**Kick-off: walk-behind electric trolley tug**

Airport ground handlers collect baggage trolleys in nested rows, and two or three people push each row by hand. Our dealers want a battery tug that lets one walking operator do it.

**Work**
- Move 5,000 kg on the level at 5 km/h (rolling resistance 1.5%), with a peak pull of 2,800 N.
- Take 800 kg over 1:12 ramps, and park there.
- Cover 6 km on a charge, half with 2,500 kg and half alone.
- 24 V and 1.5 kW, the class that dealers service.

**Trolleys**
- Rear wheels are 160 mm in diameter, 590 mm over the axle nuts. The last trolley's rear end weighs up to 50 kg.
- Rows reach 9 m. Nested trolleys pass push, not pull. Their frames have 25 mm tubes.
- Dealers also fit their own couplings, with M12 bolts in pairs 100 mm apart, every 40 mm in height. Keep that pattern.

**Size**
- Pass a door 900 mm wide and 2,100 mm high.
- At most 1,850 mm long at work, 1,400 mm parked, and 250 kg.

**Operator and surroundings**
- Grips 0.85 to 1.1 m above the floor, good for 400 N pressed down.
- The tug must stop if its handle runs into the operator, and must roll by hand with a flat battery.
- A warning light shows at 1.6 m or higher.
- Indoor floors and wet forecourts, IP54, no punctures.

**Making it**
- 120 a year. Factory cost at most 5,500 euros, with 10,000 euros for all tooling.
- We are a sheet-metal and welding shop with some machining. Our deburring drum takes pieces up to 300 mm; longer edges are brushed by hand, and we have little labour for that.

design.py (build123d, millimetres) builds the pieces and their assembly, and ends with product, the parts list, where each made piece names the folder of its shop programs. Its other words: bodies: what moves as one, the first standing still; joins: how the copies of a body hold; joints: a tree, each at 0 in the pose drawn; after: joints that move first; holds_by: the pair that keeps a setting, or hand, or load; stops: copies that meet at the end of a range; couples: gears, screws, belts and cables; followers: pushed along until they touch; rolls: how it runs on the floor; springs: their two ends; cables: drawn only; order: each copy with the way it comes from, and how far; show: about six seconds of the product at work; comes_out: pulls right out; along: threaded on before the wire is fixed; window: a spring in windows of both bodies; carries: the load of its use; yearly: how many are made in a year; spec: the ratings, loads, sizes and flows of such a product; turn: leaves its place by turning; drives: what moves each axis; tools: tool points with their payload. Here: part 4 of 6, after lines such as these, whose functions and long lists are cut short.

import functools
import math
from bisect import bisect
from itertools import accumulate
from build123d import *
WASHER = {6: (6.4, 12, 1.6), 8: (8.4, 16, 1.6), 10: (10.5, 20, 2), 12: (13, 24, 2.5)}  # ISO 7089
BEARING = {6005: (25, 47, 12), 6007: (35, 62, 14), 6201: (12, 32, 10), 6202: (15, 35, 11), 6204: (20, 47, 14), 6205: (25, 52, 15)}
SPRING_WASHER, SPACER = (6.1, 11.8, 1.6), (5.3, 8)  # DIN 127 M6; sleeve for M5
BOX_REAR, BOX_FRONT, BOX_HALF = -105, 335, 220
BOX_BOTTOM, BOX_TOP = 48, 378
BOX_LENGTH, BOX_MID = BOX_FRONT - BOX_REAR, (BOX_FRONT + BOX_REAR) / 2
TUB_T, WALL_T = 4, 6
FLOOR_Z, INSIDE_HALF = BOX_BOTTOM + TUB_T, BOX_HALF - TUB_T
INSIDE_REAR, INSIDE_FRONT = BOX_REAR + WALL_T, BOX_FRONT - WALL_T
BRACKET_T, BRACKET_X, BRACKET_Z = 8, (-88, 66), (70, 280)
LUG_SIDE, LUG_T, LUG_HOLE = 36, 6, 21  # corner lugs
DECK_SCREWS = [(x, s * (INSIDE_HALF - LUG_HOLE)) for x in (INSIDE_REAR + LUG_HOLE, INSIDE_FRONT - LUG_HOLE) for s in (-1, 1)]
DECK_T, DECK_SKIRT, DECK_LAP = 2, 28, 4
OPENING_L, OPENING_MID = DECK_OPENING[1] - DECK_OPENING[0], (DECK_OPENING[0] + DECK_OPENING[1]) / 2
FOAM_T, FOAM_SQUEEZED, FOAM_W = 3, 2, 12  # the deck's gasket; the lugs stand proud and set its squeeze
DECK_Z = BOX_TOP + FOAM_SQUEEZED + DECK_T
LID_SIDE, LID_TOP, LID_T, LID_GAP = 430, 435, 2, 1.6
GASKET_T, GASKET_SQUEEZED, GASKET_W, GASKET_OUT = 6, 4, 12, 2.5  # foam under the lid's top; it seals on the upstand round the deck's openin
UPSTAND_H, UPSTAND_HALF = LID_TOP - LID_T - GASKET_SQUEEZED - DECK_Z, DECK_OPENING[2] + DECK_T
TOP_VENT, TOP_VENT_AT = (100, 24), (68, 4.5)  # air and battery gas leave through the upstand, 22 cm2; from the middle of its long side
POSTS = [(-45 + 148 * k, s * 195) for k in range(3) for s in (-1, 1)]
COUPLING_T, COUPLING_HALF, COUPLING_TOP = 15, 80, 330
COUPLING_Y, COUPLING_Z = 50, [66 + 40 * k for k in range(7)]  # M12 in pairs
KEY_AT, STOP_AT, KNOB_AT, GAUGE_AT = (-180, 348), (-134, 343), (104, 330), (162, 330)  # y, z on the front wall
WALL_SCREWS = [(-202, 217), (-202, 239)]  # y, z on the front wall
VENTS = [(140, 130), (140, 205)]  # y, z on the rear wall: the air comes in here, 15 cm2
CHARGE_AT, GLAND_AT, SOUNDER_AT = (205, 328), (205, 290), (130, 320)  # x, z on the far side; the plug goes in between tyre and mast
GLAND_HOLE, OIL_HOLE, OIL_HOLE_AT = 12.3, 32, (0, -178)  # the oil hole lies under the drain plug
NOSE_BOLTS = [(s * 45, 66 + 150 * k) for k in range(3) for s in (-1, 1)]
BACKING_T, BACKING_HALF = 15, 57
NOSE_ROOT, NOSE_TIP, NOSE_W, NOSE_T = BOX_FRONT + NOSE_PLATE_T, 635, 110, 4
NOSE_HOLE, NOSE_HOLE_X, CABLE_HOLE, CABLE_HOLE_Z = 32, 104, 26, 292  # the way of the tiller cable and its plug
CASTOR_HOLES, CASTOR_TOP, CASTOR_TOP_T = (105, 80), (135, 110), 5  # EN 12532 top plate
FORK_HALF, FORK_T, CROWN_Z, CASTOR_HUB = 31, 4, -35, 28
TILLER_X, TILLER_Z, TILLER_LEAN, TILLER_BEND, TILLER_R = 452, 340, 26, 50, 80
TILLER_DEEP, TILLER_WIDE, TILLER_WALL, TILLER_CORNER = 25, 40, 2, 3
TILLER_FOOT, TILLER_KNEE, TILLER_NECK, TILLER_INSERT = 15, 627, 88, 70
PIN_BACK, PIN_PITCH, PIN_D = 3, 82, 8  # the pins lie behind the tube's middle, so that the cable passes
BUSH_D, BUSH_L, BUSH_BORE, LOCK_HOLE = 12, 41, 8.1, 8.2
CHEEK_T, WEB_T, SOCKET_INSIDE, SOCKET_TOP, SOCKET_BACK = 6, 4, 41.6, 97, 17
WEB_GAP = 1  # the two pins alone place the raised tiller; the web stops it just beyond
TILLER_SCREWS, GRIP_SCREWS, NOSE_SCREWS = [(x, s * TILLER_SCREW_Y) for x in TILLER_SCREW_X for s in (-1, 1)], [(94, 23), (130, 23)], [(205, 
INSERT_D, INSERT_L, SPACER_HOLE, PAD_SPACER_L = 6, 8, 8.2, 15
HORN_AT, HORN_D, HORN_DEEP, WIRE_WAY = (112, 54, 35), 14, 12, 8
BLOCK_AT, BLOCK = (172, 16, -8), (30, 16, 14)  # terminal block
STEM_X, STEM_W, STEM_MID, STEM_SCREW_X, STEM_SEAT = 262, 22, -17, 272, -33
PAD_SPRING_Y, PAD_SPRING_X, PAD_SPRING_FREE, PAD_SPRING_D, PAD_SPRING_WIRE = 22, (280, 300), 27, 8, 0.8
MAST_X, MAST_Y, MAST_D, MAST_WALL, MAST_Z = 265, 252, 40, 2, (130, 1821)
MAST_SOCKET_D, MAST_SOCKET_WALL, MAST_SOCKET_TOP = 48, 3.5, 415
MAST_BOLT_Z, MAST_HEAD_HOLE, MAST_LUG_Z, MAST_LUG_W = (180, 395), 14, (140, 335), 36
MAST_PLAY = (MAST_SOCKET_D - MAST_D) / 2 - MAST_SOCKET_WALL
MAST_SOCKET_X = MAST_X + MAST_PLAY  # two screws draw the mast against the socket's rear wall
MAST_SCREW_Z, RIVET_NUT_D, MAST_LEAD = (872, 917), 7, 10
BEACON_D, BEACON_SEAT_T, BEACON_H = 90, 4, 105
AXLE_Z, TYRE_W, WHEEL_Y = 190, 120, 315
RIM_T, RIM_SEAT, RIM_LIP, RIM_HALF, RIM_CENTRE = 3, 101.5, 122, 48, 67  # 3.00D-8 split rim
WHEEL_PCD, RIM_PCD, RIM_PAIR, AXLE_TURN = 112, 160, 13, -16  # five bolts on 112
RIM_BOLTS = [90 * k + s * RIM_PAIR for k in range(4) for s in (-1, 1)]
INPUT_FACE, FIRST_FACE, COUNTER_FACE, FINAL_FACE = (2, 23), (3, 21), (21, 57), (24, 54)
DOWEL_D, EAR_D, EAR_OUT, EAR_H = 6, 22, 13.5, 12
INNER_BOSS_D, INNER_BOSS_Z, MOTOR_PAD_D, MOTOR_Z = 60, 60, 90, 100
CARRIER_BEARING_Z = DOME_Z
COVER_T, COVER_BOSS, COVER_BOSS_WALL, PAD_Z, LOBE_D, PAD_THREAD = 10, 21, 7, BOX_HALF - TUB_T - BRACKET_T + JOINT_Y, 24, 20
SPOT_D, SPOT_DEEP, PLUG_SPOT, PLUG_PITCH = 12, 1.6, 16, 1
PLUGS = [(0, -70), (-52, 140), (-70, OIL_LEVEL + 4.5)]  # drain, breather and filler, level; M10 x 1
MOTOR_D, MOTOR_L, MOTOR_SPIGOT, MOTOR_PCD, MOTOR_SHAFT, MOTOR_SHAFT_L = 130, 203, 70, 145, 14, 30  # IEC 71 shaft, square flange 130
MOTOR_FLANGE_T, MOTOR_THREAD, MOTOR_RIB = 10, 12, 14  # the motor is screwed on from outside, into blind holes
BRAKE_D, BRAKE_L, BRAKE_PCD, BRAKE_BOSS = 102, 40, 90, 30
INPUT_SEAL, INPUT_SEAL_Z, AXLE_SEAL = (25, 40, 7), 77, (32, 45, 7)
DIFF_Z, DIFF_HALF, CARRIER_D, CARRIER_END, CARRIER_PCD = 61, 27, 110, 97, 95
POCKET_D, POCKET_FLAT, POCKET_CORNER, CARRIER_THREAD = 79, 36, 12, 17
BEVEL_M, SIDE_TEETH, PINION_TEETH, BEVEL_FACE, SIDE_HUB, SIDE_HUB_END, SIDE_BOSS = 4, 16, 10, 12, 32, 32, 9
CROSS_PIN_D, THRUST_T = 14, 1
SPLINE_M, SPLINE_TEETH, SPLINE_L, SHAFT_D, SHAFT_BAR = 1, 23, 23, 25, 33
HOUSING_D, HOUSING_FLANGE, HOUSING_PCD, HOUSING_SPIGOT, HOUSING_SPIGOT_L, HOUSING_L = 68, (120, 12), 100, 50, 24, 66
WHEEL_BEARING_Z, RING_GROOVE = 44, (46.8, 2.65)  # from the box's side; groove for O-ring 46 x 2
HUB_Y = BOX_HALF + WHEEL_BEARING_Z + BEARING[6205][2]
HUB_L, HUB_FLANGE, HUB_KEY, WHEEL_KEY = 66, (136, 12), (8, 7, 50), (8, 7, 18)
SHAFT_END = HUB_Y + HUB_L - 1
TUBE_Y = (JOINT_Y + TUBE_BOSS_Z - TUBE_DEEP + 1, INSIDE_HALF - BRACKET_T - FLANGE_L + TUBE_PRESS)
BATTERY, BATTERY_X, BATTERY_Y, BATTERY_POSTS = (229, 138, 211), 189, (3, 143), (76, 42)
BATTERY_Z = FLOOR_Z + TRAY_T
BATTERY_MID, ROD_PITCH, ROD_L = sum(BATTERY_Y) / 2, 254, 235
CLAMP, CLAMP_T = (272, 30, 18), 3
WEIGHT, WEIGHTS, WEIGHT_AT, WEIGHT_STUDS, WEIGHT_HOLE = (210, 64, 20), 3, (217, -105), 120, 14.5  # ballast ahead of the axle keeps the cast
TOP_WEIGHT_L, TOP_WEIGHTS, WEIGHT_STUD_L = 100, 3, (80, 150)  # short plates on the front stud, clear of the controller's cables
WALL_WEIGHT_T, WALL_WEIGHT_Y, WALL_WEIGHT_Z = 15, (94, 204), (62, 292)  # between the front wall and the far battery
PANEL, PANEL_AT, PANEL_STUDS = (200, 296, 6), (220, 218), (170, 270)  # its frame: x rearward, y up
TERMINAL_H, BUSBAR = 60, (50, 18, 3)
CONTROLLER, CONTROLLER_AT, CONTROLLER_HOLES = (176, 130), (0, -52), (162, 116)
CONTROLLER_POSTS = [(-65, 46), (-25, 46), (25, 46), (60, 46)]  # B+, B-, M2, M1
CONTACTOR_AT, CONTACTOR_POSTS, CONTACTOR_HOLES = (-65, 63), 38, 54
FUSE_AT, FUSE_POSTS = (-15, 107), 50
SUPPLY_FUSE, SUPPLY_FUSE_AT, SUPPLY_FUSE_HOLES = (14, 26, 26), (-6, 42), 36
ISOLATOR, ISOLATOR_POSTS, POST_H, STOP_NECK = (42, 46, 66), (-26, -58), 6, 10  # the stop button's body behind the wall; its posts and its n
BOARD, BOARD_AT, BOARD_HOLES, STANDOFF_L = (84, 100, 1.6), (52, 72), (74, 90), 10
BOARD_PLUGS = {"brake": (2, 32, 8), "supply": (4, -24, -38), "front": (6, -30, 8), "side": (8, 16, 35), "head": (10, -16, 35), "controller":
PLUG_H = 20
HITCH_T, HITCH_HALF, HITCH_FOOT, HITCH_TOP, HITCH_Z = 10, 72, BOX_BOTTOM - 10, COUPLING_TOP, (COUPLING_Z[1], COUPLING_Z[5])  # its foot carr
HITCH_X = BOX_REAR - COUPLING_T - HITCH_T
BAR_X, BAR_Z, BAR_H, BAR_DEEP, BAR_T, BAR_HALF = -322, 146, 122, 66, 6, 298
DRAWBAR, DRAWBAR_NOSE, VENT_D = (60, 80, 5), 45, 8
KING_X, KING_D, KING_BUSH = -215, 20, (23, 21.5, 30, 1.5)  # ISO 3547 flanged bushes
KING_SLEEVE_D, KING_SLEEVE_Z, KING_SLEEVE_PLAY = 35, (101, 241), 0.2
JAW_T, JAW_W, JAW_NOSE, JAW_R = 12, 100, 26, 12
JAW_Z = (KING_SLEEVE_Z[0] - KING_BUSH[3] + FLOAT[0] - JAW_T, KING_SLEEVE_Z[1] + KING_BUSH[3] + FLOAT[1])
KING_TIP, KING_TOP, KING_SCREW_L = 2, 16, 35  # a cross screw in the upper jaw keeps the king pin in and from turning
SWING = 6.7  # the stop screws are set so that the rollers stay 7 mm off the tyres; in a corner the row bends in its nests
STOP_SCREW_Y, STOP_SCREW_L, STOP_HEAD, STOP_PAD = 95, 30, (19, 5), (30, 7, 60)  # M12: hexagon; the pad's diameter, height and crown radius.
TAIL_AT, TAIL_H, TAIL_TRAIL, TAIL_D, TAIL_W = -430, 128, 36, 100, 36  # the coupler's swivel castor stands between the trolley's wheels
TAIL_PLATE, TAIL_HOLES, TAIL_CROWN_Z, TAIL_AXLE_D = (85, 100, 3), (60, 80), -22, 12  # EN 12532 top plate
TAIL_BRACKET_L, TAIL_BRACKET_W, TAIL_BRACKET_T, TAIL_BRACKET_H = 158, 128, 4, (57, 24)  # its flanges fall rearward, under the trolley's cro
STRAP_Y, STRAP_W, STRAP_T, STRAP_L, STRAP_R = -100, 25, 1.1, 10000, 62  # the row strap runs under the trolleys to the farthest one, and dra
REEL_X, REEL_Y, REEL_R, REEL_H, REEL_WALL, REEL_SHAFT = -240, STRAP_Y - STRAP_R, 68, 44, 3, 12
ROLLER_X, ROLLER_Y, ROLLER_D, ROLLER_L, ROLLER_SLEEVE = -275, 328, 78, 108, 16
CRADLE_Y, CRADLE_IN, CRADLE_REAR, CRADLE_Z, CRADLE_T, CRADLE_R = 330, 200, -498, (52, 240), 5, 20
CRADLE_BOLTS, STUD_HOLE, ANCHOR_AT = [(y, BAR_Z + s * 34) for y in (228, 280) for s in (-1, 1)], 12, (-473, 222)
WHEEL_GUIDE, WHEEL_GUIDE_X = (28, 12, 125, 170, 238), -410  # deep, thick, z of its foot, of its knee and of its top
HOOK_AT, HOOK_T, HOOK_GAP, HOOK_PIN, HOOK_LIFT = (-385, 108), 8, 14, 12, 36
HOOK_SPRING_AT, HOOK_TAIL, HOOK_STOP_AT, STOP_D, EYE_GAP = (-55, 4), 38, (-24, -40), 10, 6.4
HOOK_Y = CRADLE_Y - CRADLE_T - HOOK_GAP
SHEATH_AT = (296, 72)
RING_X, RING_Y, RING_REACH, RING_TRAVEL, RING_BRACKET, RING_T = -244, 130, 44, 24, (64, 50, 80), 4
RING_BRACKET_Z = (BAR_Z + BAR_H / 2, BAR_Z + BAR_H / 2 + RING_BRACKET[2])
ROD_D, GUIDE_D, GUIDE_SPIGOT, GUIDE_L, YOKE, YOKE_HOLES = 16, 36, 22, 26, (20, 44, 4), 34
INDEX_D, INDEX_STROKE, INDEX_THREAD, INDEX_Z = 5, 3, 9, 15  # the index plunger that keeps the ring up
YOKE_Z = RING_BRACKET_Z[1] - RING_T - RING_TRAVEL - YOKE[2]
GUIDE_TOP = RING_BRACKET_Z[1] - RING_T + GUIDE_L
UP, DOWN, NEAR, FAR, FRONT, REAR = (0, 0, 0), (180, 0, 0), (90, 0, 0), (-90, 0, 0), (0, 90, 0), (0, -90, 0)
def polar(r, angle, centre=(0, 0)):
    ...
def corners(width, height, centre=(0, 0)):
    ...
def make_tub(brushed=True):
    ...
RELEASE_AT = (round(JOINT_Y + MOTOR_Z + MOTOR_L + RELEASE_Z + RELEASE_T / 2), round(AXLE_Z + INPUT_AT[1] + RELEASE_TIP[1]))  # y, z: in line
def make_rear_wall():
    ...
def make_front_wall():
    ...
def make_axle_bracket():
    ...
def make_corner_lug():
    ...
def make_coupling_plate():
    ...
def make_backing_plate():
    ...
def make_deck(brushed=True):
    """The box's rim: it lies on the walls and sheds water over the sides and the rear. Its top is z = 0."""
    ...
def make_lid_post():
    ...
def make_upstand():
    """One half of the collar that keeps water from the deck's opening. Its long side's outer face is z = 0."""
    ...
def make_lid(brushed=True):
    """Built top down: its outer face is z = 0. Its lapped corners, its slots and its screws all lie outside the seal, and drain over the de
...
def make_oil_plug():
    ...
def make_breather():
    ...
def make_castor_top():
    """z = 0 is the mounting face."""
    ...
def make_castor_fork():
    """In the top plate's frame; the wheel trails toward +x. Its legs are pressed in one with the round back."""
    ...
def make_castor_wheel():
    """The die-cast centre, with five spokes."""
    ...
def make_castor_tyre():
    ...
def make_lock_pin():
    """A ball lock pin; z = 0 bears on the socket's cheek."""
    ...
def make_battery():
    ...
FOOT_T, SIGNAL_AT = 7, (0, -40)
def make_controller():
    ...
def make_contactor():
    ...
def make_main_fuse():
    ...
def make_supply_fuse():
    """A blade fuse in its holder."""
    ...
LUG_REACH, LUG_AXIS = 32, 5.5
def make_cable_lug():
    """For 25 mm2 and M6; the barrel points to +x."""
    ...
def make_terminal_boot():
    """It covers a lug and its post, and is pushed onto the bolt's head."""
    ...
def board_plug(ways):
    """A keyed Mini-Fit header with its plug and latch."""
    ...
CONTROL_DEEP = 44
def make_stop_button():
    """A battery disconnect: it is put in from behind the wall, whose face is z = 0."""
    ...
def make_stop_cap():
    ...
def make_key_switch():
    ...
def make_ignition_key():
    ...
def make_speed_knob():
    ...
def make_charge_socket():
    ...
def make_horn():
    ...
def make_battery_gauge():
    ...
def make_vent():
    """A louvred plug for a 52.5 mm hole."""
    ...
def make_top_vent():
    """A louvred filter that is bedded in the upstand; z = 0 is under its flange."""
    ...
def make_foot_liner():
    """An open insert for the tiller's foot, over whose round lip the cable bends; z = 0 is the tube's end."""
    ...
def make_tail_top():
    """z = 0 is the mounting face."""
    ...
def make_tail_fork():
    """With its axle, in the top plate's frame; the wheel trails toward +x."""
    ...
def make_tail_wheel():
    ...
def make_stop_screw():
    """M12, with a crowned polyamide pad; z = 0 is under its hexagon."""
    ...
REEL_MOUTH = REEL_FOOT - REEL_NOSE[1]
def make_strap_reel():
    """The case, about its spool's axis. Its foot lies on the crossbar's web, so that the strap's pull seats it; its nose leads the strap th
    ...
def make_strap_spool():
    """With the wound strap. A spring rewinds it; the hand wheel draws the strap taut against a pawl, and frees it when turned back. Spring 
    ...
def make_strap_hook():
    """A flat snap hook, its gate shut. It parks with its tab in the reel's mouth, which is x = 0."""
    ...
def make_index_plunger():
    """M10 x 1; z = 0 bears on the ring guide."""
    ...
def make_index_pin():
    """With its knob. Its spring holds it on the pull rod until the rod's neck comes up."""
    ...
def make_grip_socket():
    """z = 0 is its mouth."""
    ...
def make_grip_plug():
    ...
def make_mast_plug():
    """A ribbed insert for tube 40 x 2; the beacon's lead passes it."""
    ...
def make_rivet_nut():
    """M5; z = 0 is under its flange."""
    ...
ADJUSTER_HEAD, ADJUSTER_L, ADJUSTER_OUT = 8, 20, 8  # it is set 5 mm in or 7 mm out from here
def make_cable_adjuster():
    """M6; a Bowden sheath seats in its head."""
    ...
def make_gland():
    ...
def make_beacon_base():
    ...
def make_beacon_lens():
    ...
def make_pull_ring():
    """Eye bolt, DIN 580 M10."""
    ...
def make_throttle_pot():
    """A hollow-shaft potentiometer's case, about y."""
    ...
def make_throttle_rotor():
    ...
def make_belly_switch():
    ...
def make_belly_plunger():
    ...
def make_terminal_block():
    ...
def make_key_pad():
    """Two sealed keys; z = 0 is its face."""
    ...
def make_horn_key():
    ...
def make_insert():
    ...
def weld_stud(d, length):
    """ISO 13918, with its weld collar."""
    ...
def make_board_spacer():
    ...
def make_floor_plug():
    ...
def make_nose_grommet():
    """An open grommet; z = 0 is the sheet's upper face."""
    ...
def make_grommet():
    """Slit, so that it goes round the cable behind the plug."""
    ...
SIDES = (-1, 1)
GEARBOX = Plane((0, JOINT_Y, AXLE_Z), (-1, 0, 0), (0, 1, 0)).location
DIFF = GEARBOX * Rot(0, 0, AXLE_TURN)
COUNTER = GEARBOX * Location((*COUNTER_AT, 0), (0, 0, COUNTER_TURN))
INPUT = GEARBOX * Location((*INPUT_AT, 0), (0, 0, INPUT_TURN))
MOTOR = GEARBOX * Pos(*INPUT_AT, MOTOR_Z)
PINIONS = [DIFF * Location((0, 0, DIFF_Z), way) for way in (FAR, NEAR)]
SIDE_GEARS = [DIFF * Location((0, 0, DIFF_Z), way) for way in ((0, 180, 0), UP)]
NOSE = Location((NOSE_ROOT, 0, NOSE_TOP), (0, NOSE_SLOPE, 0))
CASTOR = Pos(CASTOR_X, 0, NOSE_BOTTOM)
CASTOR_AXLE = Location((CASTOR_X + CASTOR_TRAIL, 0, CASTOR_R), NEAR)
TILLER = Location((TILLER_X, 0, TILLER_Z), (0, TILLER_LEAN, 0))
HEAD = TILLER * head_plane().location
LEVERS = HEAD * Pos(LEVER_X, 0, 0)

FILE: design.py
ELECTRICS = Plane((PANEL_AT[0], -INSIDE_HALF, PANEL_AT[1]), (-1, 0, 0), (0, 1, 0)).location
ON_PANEL = ELECTRICS * Pos(0, 0, PANEL[2])
ON_BOARD = ON_PANEL * Pos(*BOARD_AT, STANDOFF_L + BOARD[2])
BEACON = Pos(MAST_X, MAST_Y, MAST_Z[1] + BEACON_SEAT_T)
CHEEK_Y = SOCKET_INSIDE / 2 + CHEEK_T
BATTERY_TOP = BATTERY_Z + BATTERY[2]
RODS = [(BATTERY_X + s * ROD_PITCH / 2, BATTERY_MID) for s in SIDES]
WEIGHT_PLACES = [(WEIGHT_AT[0] + s * WEIGHT_STUDS / 2, WEIGHT_AT[1]) for s in SIDES]
WEIGHT_TOPS = [Pos(*p, FLOOR_Z + count * WEIGHT[2]) for p, count in zip(WEIGHT_PLACES, (WEIGHTS, WEIGHTS + TOP_WEIGHTS))]
CONTROLS = [Location((BOX_FRONT, *p), FRONT) for p in (KEY_AT, STOP_AT, KNOB_AT)] + [Location((x, BOX_HALF, z), FAR) for x, z in (CHARGE_AT, SOUNDER_AT)]
GAUGE, GLAND = Location((BOX_FRONT, *GAUGE_AT), FRONT), Location((GLAND_AT[0], BOX_HALF, GLAND_AT[1]), FAR)
RELEASE = Location((BOX_REAR, *RELEASE_AT), REAR)
UPSTANDS = [Location((OPENING_MID, 0, DECK_Z + UPSTAND_H / 2), (0, 0, turn)) * Location((0, UPSTAND_HALF, 0), NEAR) for turn in (180, 0)]
GRIP_SOCKETS = [HEAD * Location((x, s * y, z), FAR if s > 0 else NEAR) for s in SIDES for (x, z), y in zip(WIRE_WAYS, SOCKET_Y)]
INDEX = Location((RING_X, RING_Y - GUIDE_D / 2, GUIDE_TOP - GUIDE_L + INDEX_Z), NEAR)
TAIL = Pos(TAIL_AT, 0, TAIL_H)
TAIL_AXLE = Location((TAIL_AT + TAIL_TRAIL, 0, TAIL_D / 2), NEAR)
STOP_CROWN = (KING_REACH - STOP_PAD[2] - STOP_SCREW_Y * math.sin(math.radians(SWING))) / math.cos(math.radians(SWING)) + STOP_PAD[2]  # ahead of the king pin: it meets the hitch plate at full swing
REEL = Pos(REEL_X, REEL_Y, BAR_Z)
SNAP = REEL * Pos(REEL_MOUTH, STRAP_R, 0)
HOOK_SPRING_Y = CRADLE_Y - CRADLE_T - EYE_GAP

POST_PLACES = ([ON_PANEL * Location((CONTROLLER_AT[0] + x, CONTROLLER_AT[1] + y, TERMINAL_H), (0, 0, turn)) for (x, y), turn in zip(CONTROLLER_POSTS, (90, 90, -90, -90))]
               + [ON_PANEL * Pos(CONTACTOR_AT[0], CONTACTOR_AT[1] + s * CONTACTOR_POSTS / 2, TERMINAL_H) for s in SIDES]
               + [ON_PANEL * Location((FUSE_AT[0], FUSE_AT[1] + s * FUSE_POSTS / 2, TERMINAL_H), (0, 0, 90)) for s in SIDES]
               + [Location((BATTERY_X + a * BATTERY_POSTS[0], y + s * BATTERY_POSTS[1], BATTERY_TOP + POST_H), (0, 0, turn))
                  for y, s, a, turn in ((BATTERY_Y[0], -1, 1, -54), (BATTERY_Y[0], -1, -1, 90), (BATTERY_Y[1], 1, -1, -90), (BATTERY_Y[1], 1, 1, -90))]
               + [Location((BOX_FRONT + z, STOP_AT[0] + ISOLATOR[1] / 2 + POST_H, STOP_AT[1]), FAR) * Rot(0, 0, turn) for z, turn in zip(ISOLATOR_POSTS, (90, -90))])
LUGS = dict(zip(("B-", "M2", "M1", "fuse", "plus", "link near", "link far", "minus", "stop in", "stop out"), POST_PLACES[1:4] + POST_PLACES[7:]))


def outward(side, y, turn=0):
    """On the axle, y from the middle, with z pointing out."""
    return Plane((0, side * y, AXLE_Z), (-side, 0, 0), (0, side, 0)).location * Rot(0, 0, side * turn)


def wheel(side):
    return outward(side, WHEEL_Y, AXLE_TURN) * Rot(0, 0, 36)


def keyed(shaft, z, key):
    return Plane.YZ.offset(shaft / 2 - {5: 3, 8: 4}[key[0]]).location * Pos(0, z, 0)


def in_cradle(side, at, y):
    """On a cradle's side wall, with z pointing inward."""
    return Location((at[0], side * y, at[1]), NEAR if side > 0 else FAR)


def stretched(start, end):
    way = Vector(end) - Vector(start)
    return Plane(start, Vector(0, 1, 0).cross(way), way).location


def point(place, *local):
    return [round(v, 3) for v in (place * Pos(*local)).position] if local else [round(v, 3) for v in place.position]


def way(place, *local):
    return [round(a - b, 4) for a, b in zip((place * Pos(*local)).position, place.position)]


def adjusters(side):
    """The two ends of a release cable's sheath: on the cradle and under the ring bracket."""
    return Location((BAR_X + ADJUSTER_OUT, side * SHEATH_AT[0], SHEATH_AT[1]), FRONT), Location((RING_X, RING_Y + side * YOKE_HOLES / 2, RING_BRACKET_Z[0] - ADJUSTER_OUT), DOWN)


def hook_spring_ends(side):
    return [(x, side * HOOK_SPRING_Y, z) for x, z in (ANCHOR_AT, HOOK_SPRING)]


CENTRING_ENDS = [point(LEVERS, *tip) for tip in CENTRING_TIPS]

if __name__ == "__main__":
    m10_washer, m8_washer, m6_washer, m12_washer = (ring(*WASHER[d]) for d in (10, 8, 6, 12))
    m8_nut, m10_nut, m12_nut, m6_nut = (lock_nut(d) for d in (8, 10, 12, 6))
    axle_bracket, corner_lug, lid_post, mast_lug, counterweight, busbar = make_axle_bracket(), make_corner_lug(), make_lid_post(), make_mast_lug(), make_counterweight(), make_busbar()
    axle_housing, hub, hub_washer, rim_half, tyre, side_gear, bevel_pinion = make_axle_housing(), make_hub(), make_hub_washer(), make_rim_half(), make_tyre(), make_side_gear(), make_bevel_pinion()
    hook, hook_pivot, stop_pin, guard_roller, roller_sleeve, tiller_bush = make_hook(), make_hook_pivot(), make_stop_pin(), make_guard_roller(), make_roller_sleeve(), make_tiller_bush()
    socket_cheek, upstand, hitch_jaw, cradle_floor, wheel_guide, catch_bar = make_socket_cheek(), make_upstand(), make_hitch_jaw(), make_cradle_floor(), make_wheel_guide(), make_catch_bar()
    top_weight = make_top_weight()
    inner, outer = ({n: ring_of(n) for n in BEARING} for ring_of in (inner_ring, outer_ring))
    carrier_bearings = [DIFF * Pos(0, 0, z) for z in (-BEARING[6007][2], CARRIER_BEARING_Z)]
    counter_bearings = [COUNTER * Pos(0, 0, z) for z in (-BEARING[6204][2], INNER_BOSS_Z)]
    wheel_bearings = [outward(s, BOX_HALF + WHEEL_BEARING_Z) for s in SIDES]
    castor_bearings = [CASTOR_AXLE * Pos(0, 0, z) for z in (-CASTOR_HUB, CASTOR_HUB - BEARING[6201][2])]
    case_screws, case_dowels = round_the_case()
    castor_bolts = [CASTOR * Location((*p, -CASTOR_TOP_T), DOWN) for p in corners(*CASTOR_HOLES)]
    nose_bolts = [Location((NOSE_ROOT, *p), FRONT) for p in NOSE_BOLTS]
    hitch_bolts = [Location((HITCH_X, s * COUPLING_Y, z), REAR) for z in HITCH_Z for s in SIDES]
    rim_bolts = [wheel(s) * Pos(*polar(RIM_PCD / 2, a)) for s in SIDES for a in RIM_BOLTS]
    panel_studs = [ELECTRICS * Pos(*p) for p in corners(*PANEL_STUDS)]
    head_screws = [(HEAD * Location((*p, seat), DOWN), HEAD * Location((*p, mouth_z), DOWN)) for p, seat, mouth_z in HEAD_SCREWS]
    pivot, lock = (TILLER * Location((x, 0, z), NEAR) for x, z in TILLER_PINS)
    rollers = [Pos(ROLLER_X, s * ROLLER_Y, BAR_Z) for s in SIDES]
    cradle_bolts = [Location((BAR_X, s * y, z), FRONT) for s in SIDES for y, z in CRADLE_BOLTS]
    tail_screws = [TAIL * Pos(*p) for p in corners(*TAIL_HOLES)]
    vents = [Location((BOX_REAR, *p), REAR) for p in VENTS]
    mast_screws = [Location((MAST_X, MAST_Y - MAST_D / 2, z), NEAR) for z in MAST_SCREW_Z]
    plugs = {name: ON_BOARD * Pos(x, y) * board_plug(ways) for name, (ways, x, y) in BOARD_PLUGS.items()}
    panel_nuts = [place * Location((0, 0, -t), DOWN) if t else place for place, t in zip(CONTROLS, (WALL_T, 0, WALL_T, TUB_T, TUB_T))]  # the stop button's is outside
    mast_bolts = [Location((MAST_X, MAST_Y, z), FRONT) for z in MAST_BOLT_Z]

    assembly = Compound(children=[
        Location((0, 0, BOX_BOTTOM)) * make_tub(),  # Tub-1
        Location((BOX_REAR, 0, 0)) * make_rear_wall(),  # Rear wall-1
        Location((INSIDE_FRONT, 0, 0)) * make_front_wall(),  # Front wall-1
        *[Location((0, y, 0)) * axle_bracket for y in (BRACKET_T - INSIDE_HALF, INSIDE_HALF)],  # Axle bracket
        *[Location((x, s * INSIDE_HALF, DECK_Z - DECK_T - LUG_T), (0, 0, turn)) * corner_lug for x, s, turn in ((INSIDE_REAR, -1, 0), (INSIDE_REAR, 1, -90), (INSIDE_FRONT, -1, 90), (INSIDE_FRONT, 1, 180))],  # Corner lug
        Location((BOX_REAR - COUPLING_T, 0, 0)) * make_coupling_plate(),  # Coupling plate-1
        Location((INSIDE_FRONT - BACKING_T, 0, 0)) * make_backing_plate(),  # Backing plate-1
        Location((INSIDE_FRONT - WALL_WEIGHT_T, 0, 0)) * make_wall_weight(),  # Wall weight-1
        Location((BATTERY_X, BATTERY_MID, FLOOR_Z)) * make_battery_tray(),  # Battery tray-1
        *[Location((*p, FLOOR_Z)) * nut(8, 6.5, 14) for p in RODS],  # Weld nut
        Location((*WEIGHT_PLACES[0], FLOOR_Z)) * weld_stud(12, WEIGHT_STUD_L[0]),  # Weight stud-1
        Location((*WEIGHT_PLACES[1], FLOOR_Z)) * weld_stud(12, WEIGHT_STUD_L[1]),  # Long weight stud-1
        *[place * weld_stud(6, 18) for place in panel_studs],  # Panel stud
        *[Location((MAST_SOCKET_X, MAST_Y, z)) * mast_lug for z in MAST_LUG_Z],  # Mast lug
        Location((MAST_SOCKET_X, MAST_Y, MAST_Z[0])) * make_mast_socket(),  # Mast socket-1
        Location((0, 0, DECK_Z)) * make_deck(),  # Deck-1
        *[Location((*p, DECK_Z)) * lid_post for p in POSTS],  # Lid post
        Location((BOX_MID, 0, DECK_Z - DECK_T - FOAM_T)) * make_deck_gasket(),  # Deck gasket-1
        *[place * upstand for place in UPSTANDS],  # Upstand
        *[place * Location((*TOP_VENT_AT, 0), DOWN) * make_top_vent() for place in UPSTANDS],  # Top vent
        Location((OPENING_MID, 0, LID_TOP - LID_T - GASKET_T)) * make_lid_gasket(),  # Lid gasket-1
        Location((BOX_MID, 0, LID_TOP), DOWN) * make_lid(),  # Lid-1
        *[Location(p) * button_screw(6, 12) for p in [(*p, DECK_Z) for p in DECK_SCREWS] + [(*p, LID_TOP) for p in POSTS]],  # Lid screw
        *[Location((BOX_FRONT, *p), FRONT) * button_screw(5, 8) for p in WALL_SCREWS],  # Wall screw

        GEARBOX * make_gear_case(),  # Gear case-1
        GEARBOX * make_gear_cover(),  # Gear cover-1
        *[GEARBOX * Location((*p, -8)) * pin(DOWEL_D, 16) for p in case_dowels],  # Case dowel
        *[GEARBOX * Location((*p, z), turn) * cap_screw(6, 20) for places, z, turn in ((case_screws, SPOT_DEEP - COVER_T, DOWN), (MOTOR_HOLES, MOTOR_Z + MOTOR_FLANGE_T, UP)) for p in places],  # Case screw
        GEARBOX * Location((*PLUGS[0], SPOT_DEEP - COVER_T), DOWN) * make_oil_plug(),  # Drain plug-1
        GEARBOX * Location((*PLUGS[1], SPOT_DEEP - COVER_T), DOWN) * make_breather(),  # Breather-1
        GEARBOX * Location((*PLUGS[2], SPOT_DEEP - COVER_T), DOWN) * make_oil_plug(),  # Level plug-1
        MOTOR * make_motor(),  # Motor-1
        INPUT * Pos(0, 0, MOTOR_Z) * make_motor_rotor(),  # Motor rotor-1
        *[INPUT * keyed(MOTOR_SHAFT, MOTOR_Z + z, MOTOR_KEY) * parallel_key(MOTOR_KEY) for z in MOTOR_KEY_Z],  # Motor key
        MOTOR * Pos(0, 0, MOTOR_L) * make_brake(),  # Brake-1
        INPUT * Pos(0, 0, MOTOR_Z + MOTOR_L) * make_brake_disc(),  # Brake disc-1
        *[MOTOR * Pos(*p, MOTOR_L + BRAKE_L - 6) * cap_screw(5, 45) for p in BRAKE_SCREWS],  # Brake screw
        MOTOR * Pos(0, 0, MOTOR_L) * make_brake_lever(),  # Brake lever-1
        RELEASE * make_release_guide(),  # Release guide-1
        RELEASE * make_release_knob(),  # Release knob-1
        RELEASE * Location((0, 0, -WALL_T), DOWN) * nut(12, 6),  # Thin nut M12-1
        INPUT * make_input_shaft(),  # Input shaft-1
        INPUT * Pos(0, 0, -BEARING[6202][2]) * inner[6202],  # Pinion bearing inner-1
        INPUT * Pos(0, 0, -BEARING[6202][2]) * outer[6202],  # Pinion bearing outer-1
        INPUT * Pos(0, 0, INNER_BOSS_Z) * inner[6005],  # Input bearing inner-1
        INPUT * Pos(0, 0, INNER_BOSS_Z) * outer[6005],  # Input bearing outer-1
        INPUT * Location((0, 0, INPUT_SEAL_Z + INPUT_SEAL[2]), DOWN) * lip_seal(*INPUT_SEAL),  # Input seal-1
        COUNTER * make_countershaft(),  # Countershaft-1
        COUNTER * make_first_wheel(),  # First wheel-1
        COUNTER * keyed(SHAFT_D, COUNTER_FACE[0] / 2, WHEEL_KEY) * parallel_key(WHEEL_KEY),  # Wheel key-1
        *[place * inner[6204] for place in counter_bearings],  # Counter bearing inner
        *[place * outer[6204] for place in counter_bearings],  # Counter bearing outer
        DIFF * make_final_gear(),  # Final gear-1
        DIFF * make_carrier(),  # Carrier-1
        *[DIFF * Location((*p, FINAL_FACE[0]), DOWN) * countersunk_screw(8, 25) for p in CARRIER_SCREWS],  # Carrier screw
        PINIONS[0] * make_cross_pin(),  # Cross pin-1
        *[place * bevel_pinion for place in PINIONS],  # Bevel pinion
        *[place * Pos(0, 0, POCKET_FLAT - THRUST_T) * ring(CROSS_PIN_D + 0.1, 26, THRUST_T) for place in PINIONS],  # Pinion washer
        *[place * side_gear for place in SIDE_GEARS],  # Side gear
        *[place * Pos(0, 0, DIFF_HALF - THRUST_T) * ring(SIDE_HUB + 0.1, 45, THRUST_T) for place in SIDE_GEARS],  # Side washer
        *[place * inner[6007] for place in carrier_bearings],  # Carrier bearing inner
        *[place * outer[6007] for place in carrier_bearings],  # Carrier bearing outer
        outward(1, TUBE_Y[0]) * make_axle_tube(),  # Axle tube-1
        outward(1, INSIDE_HALF - BRACKET_T) * Rot(*DOWN) * make_tube_flange(),  # Tube flange-1
        *[outward(s, BOX_HALF) * axle_housing for s in SIDES],  # Axle housing
        *[place * Pos(0, 0, RING_GROOVE[1] / 2) * o_ring(46, 2) for place in [outward(s, BOX_HALF + RING_Z) for s in SIDES] + [outward(1, TUBE_Y[0] + 6)]],  # O-ring
        *[outward(s, BOX_HALF + HOUSING_FLANGE[1]) * Pos(*p) * hex_bolt(10, 40) for s in SIDES for p in HOUSING_HOLES],  # Housing bolt
        SIDE_GEARS[0] * Pos(0, 0, SIDE_BOSS) * make_near_half_shaft(),  # Near half shaft-1
        SIDE_GEARS[1] * Pos(0, 0, SIDE_BOSS) * make_far_half_shaft(),  # Far half shaft-1
        *[outward(s, BOX_HALF + SEAL_Z + AXLE_SEAL[2]) * Rot(*DOWN) * lip_seal(*AXLE_SEAL) for s in SIDES],  # Axle seal
        *[place * inner[6205] for place in wheel_bearings],  # Wheel bearing inner
        *[place * outer[6205] for place in wheel_bearings],  # Wheel bearing outer
        *[outward(s, BOX_HALF + CIRCLIP_Z) * make_circlip() for s in SIDES],  # Circlip
        *[outward(s, 0, AXLE_TURN) * keyed(SHAFT_D, SHAFT_END - KEY_FROM_END, HUB_KEY) * parallel_key(HUB_KEY) for s in SIDES],  # Hub key
        *[outward(s, HUB_Y, AXLE_TURN) * hub for s in SIDES],  # Hub
        *[outward(s, HUB_Y + HUB_L) * hub_washer for s in SIDES],  # Hub washer
        *[outward(s, HUB_Y + HUB_L + HUB_WASHER_T) * hex_bolt(10, 25) for s in SIDES],  # Hub bolt
        *[wheel(s) * Rot(*flip) * rim_half for s in SIDES for flip in (DOWN, UP)],  # Rim half
        *[wheel(s) * tyre for s in SIDES],  # Tyre
        *[place * Pos(0, 0, RIM_T) * hex_bolt(8, 16) for place in rim_bolts],  # Rim bolt
        *[place * Location((0, 0, -RIM_T), DOWN) * m8_nut for place in rim_bolts],  # Rim nut
        *[outward(s, WHEEL_Y + RIM_T, AXLE_TURN) * Pos(*p) * hex_bolt(12, 20) for s in SIDES for p in WHEEL_BOLTS],  # Wheel bolt

        Location((BOX_FRONT, 0, 0)) * make_nose_plate(),  # Nose plate-1
        NOSE * make_nose(),  # Nose-1
        NOSE * Pos(NOSE_L, 0, 0) * make_nose_cap(),  # Nose cap-1
        CASTOR * make_castor_plate(),  # Castor plate-1
        *[TILLER * Location((0, y, 0), NEAR) * socket_cheek for y in (CHEEK_T - CHEEK_Y, CHEEK_Y)],  # Socket cheek
        TILLER * Pos(TILLER_DEEP / 2 + WEB_GAP, 0, 0) * make_socket_web(),  # Socket web-1
        *[place * m10_washer for place in nose_bolts],  # Washer M10
        *[place * Pos(0, 0, WASHER[10][2]) * hex_bolt(10, 30) for place in nose_bolts],  # Nose bolt
        *[place * hex_bolt(10, 16) for place in castor_bolts],  # Castor bolt
        CASTOR * make_castor_top(),  # Castor top-1
        CASTOR * make_castor_fork(),  # Castor fork-1
        CASTOR_AXLE * make_castor_wheel(),  # Castor wheel-1
        CASTOR_AXLE * make_castor_tyre(),  # Castor tyre-1
        *[place * inner[6201] for place in castor_bearings],  # Castor bearing inner
        *[place * outer[6201] for place in castor_bearings],  # Castor bearing outer
        CASTOR_AXLE * Pos(0, 0, BEARING[6201][2] - CASTOR_HUB) * ring(12.2, 16, 2 * (CASTOR_HUB - BEARING[6201][2])),  # Castor spacer-1
        CASTOR_AXLE * Pos(0, 0, FORK_HALF + FORK_T) * hex_bolt(12, 90),  # Castor axle-1
        CASTOR_AXLE * Location((0, 0, -FORK_HALF - FORK_T), DOWN) * m12_nut,  # Lock nut M12-1

        TILLER * make_tiller_arm(),  # Tiller arm-1
        *[place * Pos(0, 0, -BUSH_L / 2) * tiller_bush for place in (pivot, lock)],  # Tiller bush
        TILLER * Pos(0, 0, -TILLER_FOOT) * make_foot_liner(),  # Foot liner-1
        pivot * Pos(0, 0, CHEEK_Y) * m8_washer,  # Washer M8-1
        pivot * Pos(0, 0, CHEEK_Y + WASHER[8][2]) * hex_bolt(8, 70),  # Pivot bolt-1
        pivot * Location((0, 0, -CHEEK_Y), DOWN) * m8_nut,  # Lock nut M8-1
        lock * Pos(0, 0, CHEEK_Y) * make_lock_pin(),  # Lock pin-1
        HEAD * make_lower_shell(),  # Lower shell-1
        HEAD * make_upper_shell(),  # Upper shell-1
        HEAD * make_near_grip(),  # Near grip-1
        HEAD * make_far_grip(),  # Far grip-1
        *[mouth_place * make_insert() for _, mouth_place in head_screws],  # Insert
        *[HEAD * Pos(*p, -TILLER_DEEP / 2) * ring(*SPACER, TILLER_DEEP) for p in TILLER_SCREWS],  # Tiller spacer

        *[seat * cap_screw(5, 35) for seat, _ in head_screws[:len(TILLER_SCREWS)]],  # Tiller screw
        *[seat * cap_screw(5, 25) for seat, _ in head_screws[len(TILLER_SCREWS):-1]],  # Head screw
        LEVERS * Rot(*NEAR) * make_lever_shaft(),  # Lever shaft-1
        LEVERS * make_near_lever(),  # Near lever-1
        LEVERS * make_far_lever(),  # Far lever-1
        LEVERS * make_crank(),  # Crank-1
        LEVERS * make_throttle_pot(),  # Throttle pot-1
        LEVERS * make_throttle_rotor(),  # Throttle rotor-1
        LEVERS * make_centring_spring(),  # Centring spring-1
        HEAD * make_belly_pad(),  # Belly pad-1
        *[HEAD * Location((PAD_SPRING_X[0], s * PAD_SPRING_Y, STEM_MID), FRONT) * make_pad_spring() for s in SIDES],  # Pad spring
        HEAD * Pos(STEM_SCREW_X, 0, STEM_MID - PAD_SPACER_L / 2) * ring(*SPACER, PAD_SPACER_L),  # Pad spacer-1
        head_screws[-1][0] * cap_screw(5, 40),  # Pad screw-1
        HEAD * make_belly_switch(),  # Belly switch-1
        HEAD * make_belly_plunger(),  # Belly plunger-1
        HEAD * Pos(*BLOCK_AT) * make_terminal_block(),  # Terminal block-1
        *[HEAD * keys_place(s) * make_key_pad() for s in SIDES],  # Key pad
        *[HEAD * Pos(HORN_AT[0], s * HORN_AT[1], HORN_AT[2]) * make_horn_key() for s in SIDES],  # Horn key
        *[place * make_grip_socket() for place in GRIP_SOCKETS],  # Grip socket
        *[place * make_grip_plug() for place in GRIP_SOCKETS],  # Grip plug

        Location((MAST_X, MAST_Y, MAST_Z[0])) * make_mast(),  # Mast-1
        Location((MAST_X, MAST_Y, MAST_Z[0])) * make_mast_plug(),  # Mast plug-1
        *[place * make_rivet_nut() for place in mast_screws],  # Rivet nut
        *[place * Pos(0, 0, 1) * button_screw(5, 12) for place in mast_screws],  # Mast screw
        BEACON * Pos(0, 0, -BEACON_SEAT_T) * make_beacon_seat(),  # Beacon seat-1
        BEACON * make_beacon_base(),  # Beacon base-1
        BEACON * make_beacon_lens(),  # Beacon lens-1
        *[BEACON * Location((*p, -BEACON_SEAT_T), DOWN) * lock_nut(5) for p in BEACON_STUDS],  # Lock nut M5
        *[place * Pos(0, 0, MAST_D / 2) * cap_screw(8, 55) for place in mast_bolts],  # Mast clamp screw
        *[place * Location((0, 0, MAST_PLAY - MAST_SOCKET_D / 2), DOWN) * m8_nut for place in mast_bolts],  # Lock nut M8

        *[Location((*WEIGHT_AT, FLOOR_Z + k * WEIGHT[2])) * counterweight for k in range(WEIGHTS)],  # Counterweight
        *[Location((*WEIGHT_PLACES[1], FLOOR_Z + (WEIGHTS + k) * WEIGHT[2])) * top_weight for k in range(TOP_WEIGHTS)],  # Top weight
        *[place * m12_washer for place in WEIGHT_TOPS],  # Washer M12
        *[place * Pos(0, 0, WASHER[12][2]) * m12_nut for place in WEIGHT_TOPS],  # Lock nut M12
        *[Location((BATTERY_X, y, BATTERY_Z), (0, 0, turn)) * make_battery() for y, turn in zip(BATTERY_Y, (180, 0))],  # Battery
        Location((BATTERY_X, BATTERY_MID, BATTERY_TOP)) * make_battery_clamp(),  # Battery clamp-1
        *[Location((*p, FLOOR_Z + 0.5 + ROD_L)) * turned([(0, -ROD_L), (8, -ROD_L, 0.6), (8, 0), (0, 0)]) for p in RODS],  # Clamp rod
        *[Location((*p, BATTERY_TOP + CLAMP_T)) * m8_washer for p in RODS],  # Washer M8
        *[Location((*p, BATTERY_TOP + CLAMP_T + WASHER[8][2])) * m8_nut for p in RODS],  # Lock nut M8
        ELECTRICS * make_electrics_panel(),  # Electrics panel-1
        *[place * Pos(0, 0, PANEL[2]) * m6_washer for place in panel_studs],  # Washer M6
        *[place * Pos(0, 0, PANEL[2] + WASHER[6][2]) * m6_nut for place in panel_studs],  # Lock nut M6
        ON_PANEL * Pos(*CONTROLLER_AT) * make_controller(),  # Controller-1
        ON_PANEL * Pos(*CONTACTOR_AT) * make_contactor(),  # Contactor-1
        ON_PANEL * Pos(*FUSE_AT) * make_main_fuse(),  # Main fuse-1
        ON_PANEL * Pos(*SUPPLY_FUSE_AT) * make_supply_fuse(),  # Supply fuse-1
        *[ON_PANEL * Pos(*p, FOOT_T) * cap_screw(5, 12) for p in CONTROLLER_SCREWS + CONTACTOR_SCREWS + FUSE_SCREWS],  # Panel screw
        *[POST_PLACES[k] * Pos(BUSBAR[0] / 2, 0, 0) * busbar for k in (0, 5)],  # Busbar
        *[place * make_cable_lug() for place in LUGS.values()],  # Cable lug
        *[place * Pos(0, 0, BUSBAR[2]) * ring(*SPRING_WASHER) for place in POST_PLACES],  # Spring washer
        *[place * Pos(0, 0, BUSBAR[2] + SPRING_WASHER[2]) * hex_bolt(6, 12) for place in POST_PLACES],  # Terminal bolt
        *[place * make_terminal_boot() for place in POST_PLACES[8:]],  # Terminal boot
        *[ON_PANEL * Pos(*p) * make_board_spacer() for p in BOARD_SCREWS],  # Board spacer
        ON_BOARD * Pos(0, 0, -BOARD[2]) * make_interface_board(),  # Interface board-1
        *[place * cap_screw(3, 6) for place in [ON_BOARD * Pos(*p) for p in corners(*BOARD_HOLES)] + [ON_PANEL * Pos(*p, BOARD[2]) for p in SUPPLY_FUSE_SCREWS]],  # Board screw
        plugs["brake"],  # Brake plug-1
        plugs["supply"],  # Small plug-1
        plugs["front"],  # Front plug-1
        plugs["side"],  # Side plug-1
        plugs["head"],  # Head plug-1
        plugs["controller"],  # Wide plug-1
        CONTROLS[0] * make_key_switch(),  # Key switch-1
        CONTROLS[0] * make_ignition_key(),  # Switch key-1
        CONTROLS[1] * make_stop_button(),  # Stop button-1
        CONTROLS[1] * make_stop_cap(),  # Stop cap-1
        CONTROLS[2] * make_speed_knob(),  # Speed knob-1
        CONTROLS[3] * make_charge_socket(),  # Charge socket-1
        CONTROLS[4] * make_horn(),  # Horn-1
        *[place * nut(22, 5, 26) for place in panel_nuts],  # Panel nut
        GAUGE * make_battery_gauge(),  # Battery gauge-1
        *[place * make_vent() for place in vents],  # Vent
        *[place * Location((0, 0, -WALL_T), DOWN) * ring(52, 62, 8) for place in [GAUGE, *vents]],  # Ring nut
        GLAND * make_gland(),  # Gland-1
        GLAND * Location((0, 0, -TUB_T), DOWN) * nut(12, 3, 15),  # Gland nut-1
        Location((INSIDE_FRONT - BACKING_T, 0, CABLE_HOLE_Z), FRONT) * make_grommet(),  # Grommet-1
        NOSE * Pos(NOSE_HOLE_X, 0, 0) * make_nose_grommet(),  # Nose grommet-1
        Location((*OIL_HOLE_AT, BOX_BOTTOM)) * make_floor_plug(),  # Floor plug-1

        Location((HITCH_X, 0, 0)) * make_hitch_plate(),  # Hitch plate-1
        *[Location((KING_X, 0, z)) * hitch_jaw for z in JAW_Z],  # Hitch jaw
        Location((KING_X, 0, KING_SCREW_Z)) * make_king_pin(),  # King pin-1
        Location((KING_X - JAW_NOSE, 0, KING_SCREW_Z), REAR) * hex_bolt(6, KING_SCREW_L),  # King pin screw-1
        Location((KING_X, 0, KING_SLEEVE_Z[0])) * make_king_sleeve(),  # King sleeve-1
        *[Location((KING_X, 0, z), turn) * make_king_bush() for z, turn in zip(KING_SLEEVE_Z, (DOWN, UP))],  # King bush
        Location((BAR_X + BAR_T, 0, BAR_Z)) * make_drawbar(),  # Drawbar-1
        Location((KING_X + DRAWBAR_NOSE, 0, BAR_Z)) * make_stop_bar(),  # Stop bar-1
        *[Location((KING_X + STOP_CROWN - STOP_HEAD[1] - STOP_PAD[1], s * STOP_SCREW_Y, BAR_Z), FRONT) * make_stop_screw() for s in SIDES],  # Stop screw
        *[Location((KING_X + DRAWBAR_NOSE, s * STOP_SCREW_Y, BAR_Z), REAR) * nut(12, 6) for s in SIDES],  # Thin nut M12
        Location((BAR_X, 0, BAR_Z)) * make_crossbar(),  # Crossbar-1
        Location((BAR_X, 0, TAIL_H)) * make_tail_bracket(),  # Tail bracket-1
        TAIL * make_tail_top(),  # Tail top-1
        TAIL * make_tail_fork(),  # Tail fork-1
        TAIL_AXLE * make_tail_wheel(),  # Tail wheel-1
        *[place * Location((0, 0, -TAIL_PLATE[2]), DOWN) * cap_screw(8, 20) for place in tail_screws],  # Tail screw
        REEL * make_strap_reel(),  # Strap reel-1
        REEL * make_strap_spool(),  # Strap spool-1
        SNAP * make_strap_hook(),  # Strap hook-1
        *[Location((BAR_X, y, BAR_Z + z), REAR) * cap_screw(8, 16) for y, z in REEL_SCREWS],  # Reel screw
        *[place * m12_washer for place in hitch_bolts],  # Washer M12
        *[place * Pos(0, 0, WASHER[12][2]) * hex_bolt(12, 25) for place in hitch_bolts],  # Hitch bolt
        Location((0, 0, 0)) * make_near_cradle(),  # Near cradle-1
        Location((0, 0, 0)) * make_far_cradle(),  # Far cradle-1
        *[Location((CRADLE_REAR, s * (CRADLE_IN + FLOOR_W / 2), CRADLE_Z[0])) * cradle_floor for s in SIDES],  # Cradle floor
        *[Plane((WHEEL_GUIDE_X + s * WHEEL_GUIDE[1] / 2, s * (CRADLE_Y - CRADLE_T), 0), (0, -s, 0), (-s, 0, 0)).location * wheel_guide for s in SIDES],  # Wheel guide
        *[place * weld_stud(10, 20) for place in cradle_bolts],  # Cradle stud
        *[place * Pos(0, 0, BAR_T) * m10_nut for place in cradle_bolts],  # Lock nut M10
        *[in_cradle(s, HOOK_AT, CRADLE_Y - CRADLE_T) * hook_pivot for s in SIDES],  # Hook pivot
        *[in_cradle(s, HOOK_STOP, CRADLE_Y - CRADLE_T) * stop_pin for s in SIDES],  # Stop pin
        *[Location((HOOK_AT[0], y, HOOK_AT[1]), NEAR) * hook for y in (HOOK_T - HOOK_Y, HOOK_Y)],  # Hook
        *[in_cradle(s, HOOK_CATCH, HOOK_Y) * catch_bar for s in SIDES],  # Catch bar
        *[in_cradle(s, HOOK_AT, CRADLE_Y - CRADLE_T - CLIP_Z) * make_e_clip() for s in SIDES],  # Hook clip
        *[in_cradle(s, HOOK_SPRING, HOOK_SPRING_Y + 5) * make_spring_dowel() for s in SIDES],  # Spring dowel
        *[in_cradle(s, ANCHOR_AT, CRADLE_Y) * Rot(*DOWN) * make_anchor_bolt() for s in SIDES],  # Anchor bolt
        *[in_cradle(s, ANCHOR_AT, CRADLE_Y - CRADLE_T) * nut(8, 4) for s in SIDES],  # Thin nut M8
        *[stretched(*hook_spring_ends(s)) * extension_spring(1.2, 11, math.dist(*hook_spring_ends(s)), (SPRING_NECK, SPRING_NECK)) for s in SIDES],  # Hook spring
        *[place * Pos(0, 0, -ROLLER_L / 2) * guard_roller for place in rollers],  # Guard roller
        *[place * Pos(0, 0, -SLEEVE_L / 2) * roller_sleeve for place in rollers],  # Roller sleeve
        *[place * Pos(0, 0, BAR_H / 2) * hex_bolt(10, 140) for place in rollers],  # Roller bolt
        *[place * Location((0, 0, -BAR_H / 2), DOWN) * m10_nut for place in rollers],  # Lock nut M10
        Location((RING_X - RING_REACH, RING_Y, sum(RING_BRACKET_Z) / 2)) * make_ring_bracket(),  # Ring bracket-1
        *[place * make_cable_adjuster() for s in SIDES for place in adjusters(s)],  # Cable adjuster
        *[place * Pos(0, 0, -ADJUSTER_OUT) * nut(6, 3) for s in SIDES for place in adjusters(s)],  # Thin nut M6
        Location((RING_X, RING_Y, RING_BRACKET_Z[1] - RING_T)) * make_ring_guide(),  # Ring guide-1
        Location((RING_X, RING_Y, YOKE_Z + YOKE[2])) * make_pull_rod(),  # Pull rod-1
        Location((RING_X, RING_Y, YOKE_Z)) * make_yoke(),  # Yoke-1
        Location((RING_X, RING_Y, YOKE_Z), DOWN) * m8_nut,  # Lock nut M8
        Location((RING_X, RING_Y, GUIDE_TOP)) * make_pull_ring(),  # Pull ring-1
        INDEX * make_index_plunger(),  # Index plunger-1
        INDEX * make_index_pin(),  # Index pin-1
        *[place * Pos(0, 0, TAIL_BRACKET_T) * m8_nut for place in tail_screws],  # Lock nut M8
    ])


# ---------------------------------------------------------------- product

def some(name, *span):
    """Copies of a piece: the first n, or from one number to another."""
    first, last = span if len(span) > 1 else (1, span[0])
    return [f"{name}-{k}" for k in range(first, last + 1)]


def made(name, material, finish, **more):
    return {name: {"folder": name.lower().replace(" ", "_"), "material": material, "finish": finish, **more}}


def bought(name, what, finish=None, material=None, grams=None, **more):
    return {name: {"bought": what, **{k: v for k, v in (("finish", finish), ("material", material), ("grams", grams)) if v}, **more}}


def thread(d, start, end, male=False, pitch=None):
    return {"male": male, "d": d, "pitch": pitch or {3: 0.5, 4: 0.7, 5: 0.8, 6: 1, 8: 1.25, 10: 1.5, 12: 1.75}[d], "from": list(start), "to": list(end)}


def tapped(d, places, mouth_z, end_z):
    return [thread(d, (*p, mouth_z), (*p, end_z)) for p in places]


def step(names, come=(0, 0, 1), travel=60, **more):
    return {"put": [names] if isinstance(names, str) else names, "from": list(come), "travel": travel, **more}


def moved(names, *path):
    return {"put": [names] if isinstance(names, str) else names, "path": [list(p) for p in path]}


def group(name, first, *steps):
    return {"group": name, "steps": [{"put": [first] if isinstance(first, str) else first}, *steps]}


def bearing(name, k):
    return [f"{name} bearing inner-{k}", f"{name} bearing outer-{k}"]


def on(body_name, place, local, heading):
    return [body_name, point(place, *local), way(place, *heading)]


def run(*points):
    """Points on the frame: x, y, z and the heading."""
    return [["frame", list(p[:3]), list(p[3:])] for p in points]


def from_lug(name, sense=1):
    return [on("frame", LUGS[name], (LUG_REACH, 0, LUG_AXIS), (sense, 0, 0))]


def from_plug(name, along=0, row=0):
    _, x, y = BOARD_PLUGS[name]
    return [on("frame", ON_BOARD, (x + along, y + row, PLUG_H), (0, 0, 1))]


def to_control(place):
    return [on("frame", place, (0, 0, -CONTROL_DEEP), (0, 0, 1))]


def in_head(*points):
    return [on("tiller", HEAD, p[:3], p[3:]) for p in points]


def cable(d, finish, *parts):
    return {"d": d, "finish": finish, "through": [p for part in parts for p in part]}


def release_cable(s, seat):
    """From adjuster to adjuster; the near one crosses under the crossbar. It starts and ends at the height seat in them."""
    (first, last), (y, z), low = adjusters(s), SHEATH_AT, BAR_Z - BAR_H / 2 - 5
    middle = [(BAR_X + 46, -200, low, 0, 1, 0), (BAR_X + 46, 0, low, 0, 1, 0), (RING_X - 8, 70, low, 0.3, 1, 0.05)] if s < 0 else [(RING_X - 4, 200, z + 4, 0.2, -1, 0.25)]
    points = [(BAR_X + 44, s * (y - 26), z, 0.2, -s, 0), *middle, (RING_X, RING_Y + s * YOKE_HOLES / 2, 135, 0, 0, 1)]
    return ([on("coupler", first, (0, 0, h), (0, 0, 1)) for h in (seat, ADJUSTER_HEAD + 1)] + [["coupler", list(p[:3]), list(p[3:])] for p in points]
            + [on("coupler", last, (0, 0, h), (0, 0, -1)) for h in (ADJUSTER_HEAD + 1, seat)])


RED, DARK, BLACK, ZINC = "#d0121f paint", "#3a424d paint", "#2a2a2c paint", "zinc steel"
S235, GEAR_STEEL, NYLON, PLASTIC, RUBBER = "mild steel S235", "case-hardening steel 16MnCr5", "PA12", "black plastic", "black rubber"
X, Y, Z, BACK, NEARWARD, BELOW = (1, 0, 0), (0, 1, 0), (0, 0, 1), (-1, 0, 0), (0, -1, 0), (0, 0, -1)
HEAD_X, HEAD_UP, HEAD_DOWN, TILLER_UP = way(HEAD, 1, 0, 0), way(HEAD, 0, 0, 1), way(HEAD, 0, 0, -1), way(TILLER, 0, 0, 1)
LANE = (TILLER_DEEP / 2 - TILLER_WALL + BUSH_D / 2 - PIN_BACK) / 2  # the cable's way past the bushes
BEND_REACH = TILLER_R * math.tan(math.radians(TILLER_BEND / 2))
TERMINAL_TOP = BUSBAR[2] + SPRING_WASHER[2] + 4  # the two control wires end in ring terminals under these bolts' heads
PANEL_THREAD = [thread(22, (0, 0, 0), (0, 0, -16), True, 1.5)]
PLUG_THREAD = [thread(10, (0, 0, 0), (0, 0, -8), True, PLUG_PITCH)]
MOTOR_NAME = "permanent-magnet DC motor 24 V 1500 W 2275 rpm, square flange 130"
BRAKE_NAME = "spring-applied electromagnetic brake 24 V 25 W 8 N m, keyed hub, hand release lever with interlock switch"
RELEASE_NAME, INDEX_NAME, TAIL_NAME = "twist-lock pull knob M12, stroke 31", "sprung index plunger M10 x 1, pin 5", "swivel castor 100 x 36, elastic rubber wheel, plate 100 x 85, 200 kg"
REEL_NAME = "spring-rewound ratchet strap reel with hand wheel, webbing 25 mm x 10 m, 4 kN"
CASTOR_NAME, WHEEL_NAME, BEACON_NAME = "swivel castor fork for 200 mm wheel, plate 135 x 110, 450 kg", "castor wheel 200 x 50, rubber on aluminium, 450 kg", "LED beacon 24 V 5 W, amber, die-cast base"
POT_NAME = "hollow-shaft potentiometer 5 kOhm with a neutral switch that is open within 6 degrees, IP67"
BELLY_NAME, KEY_NAME = "push switch 24 V 1 A, IP67, trips at 2 mm of its 5 mm stroke", "key switch 22 mm 24 V 6 A"
PLUG_NAMES = {"brake": "Brake plug", "supply": "Small plug", "front": "Front plug", "side": "Side plug", "head": "Head plug", "controller": "Wide plug"}
PLUG_COPIES = [f"{name}-1" for name in PLUG_NAMES.values()]

pieces = {}
for name in ("Tub", "Rear wall", "Front wall", "Axle bracket", "Corner lug", "Coupling plate", "Backing plate", "Battery tray", "Mast lug", "Mast socket", "Deck", "Upstand", "Lid post", "Lid",
             "Wall weight", "Nose plate", "Nose", "Nose cap", "Castor plate", "Socket web"):
    pieces |= made(name, S235, RED)
for name, finish in (("Socket cheek", RED), ("Tiller arm", BLACK), ("Near cradle", DARK), ("Far cradle", DARK), ("Cradle floor", DARK), ("Hook", ZINC)):
    pieces |= made(name, "structural steel S355", finish)
for name in ("Hitch plate", "Hitch jaw", "King sleeve", "Drawbar", "Stop bar", "Crossbar", "Tail bracket", "Wheel guide", "Hook pivot", "Stop pin", "Ring bracket", "Ring guide"):
    pieces |= made(name, S235, DARK)
for name in ("Mast", "Beacon seat", "Counterweight", "Top weight"):
    pieces |= made(name, S235, BLACK)
for name in ("Battery clamp", "Hub washer", "Yoke", "Catch bar", "Roller sleeve", "Tube flange", "Axle tube"):
    pieces |= made(name, S235, ZINC)
for name in ("Input shaft", "Countershaft", "First wheel", "Final gear", "Cross pin"):
    pieces |= made(name, GEAR_STEEL, "steel")
for name in ("Lower shell", "Upper shell", "Near grip", "Far grip", "Crank"):
    pieces |= made(name, NYLON, "#333537 plastic")
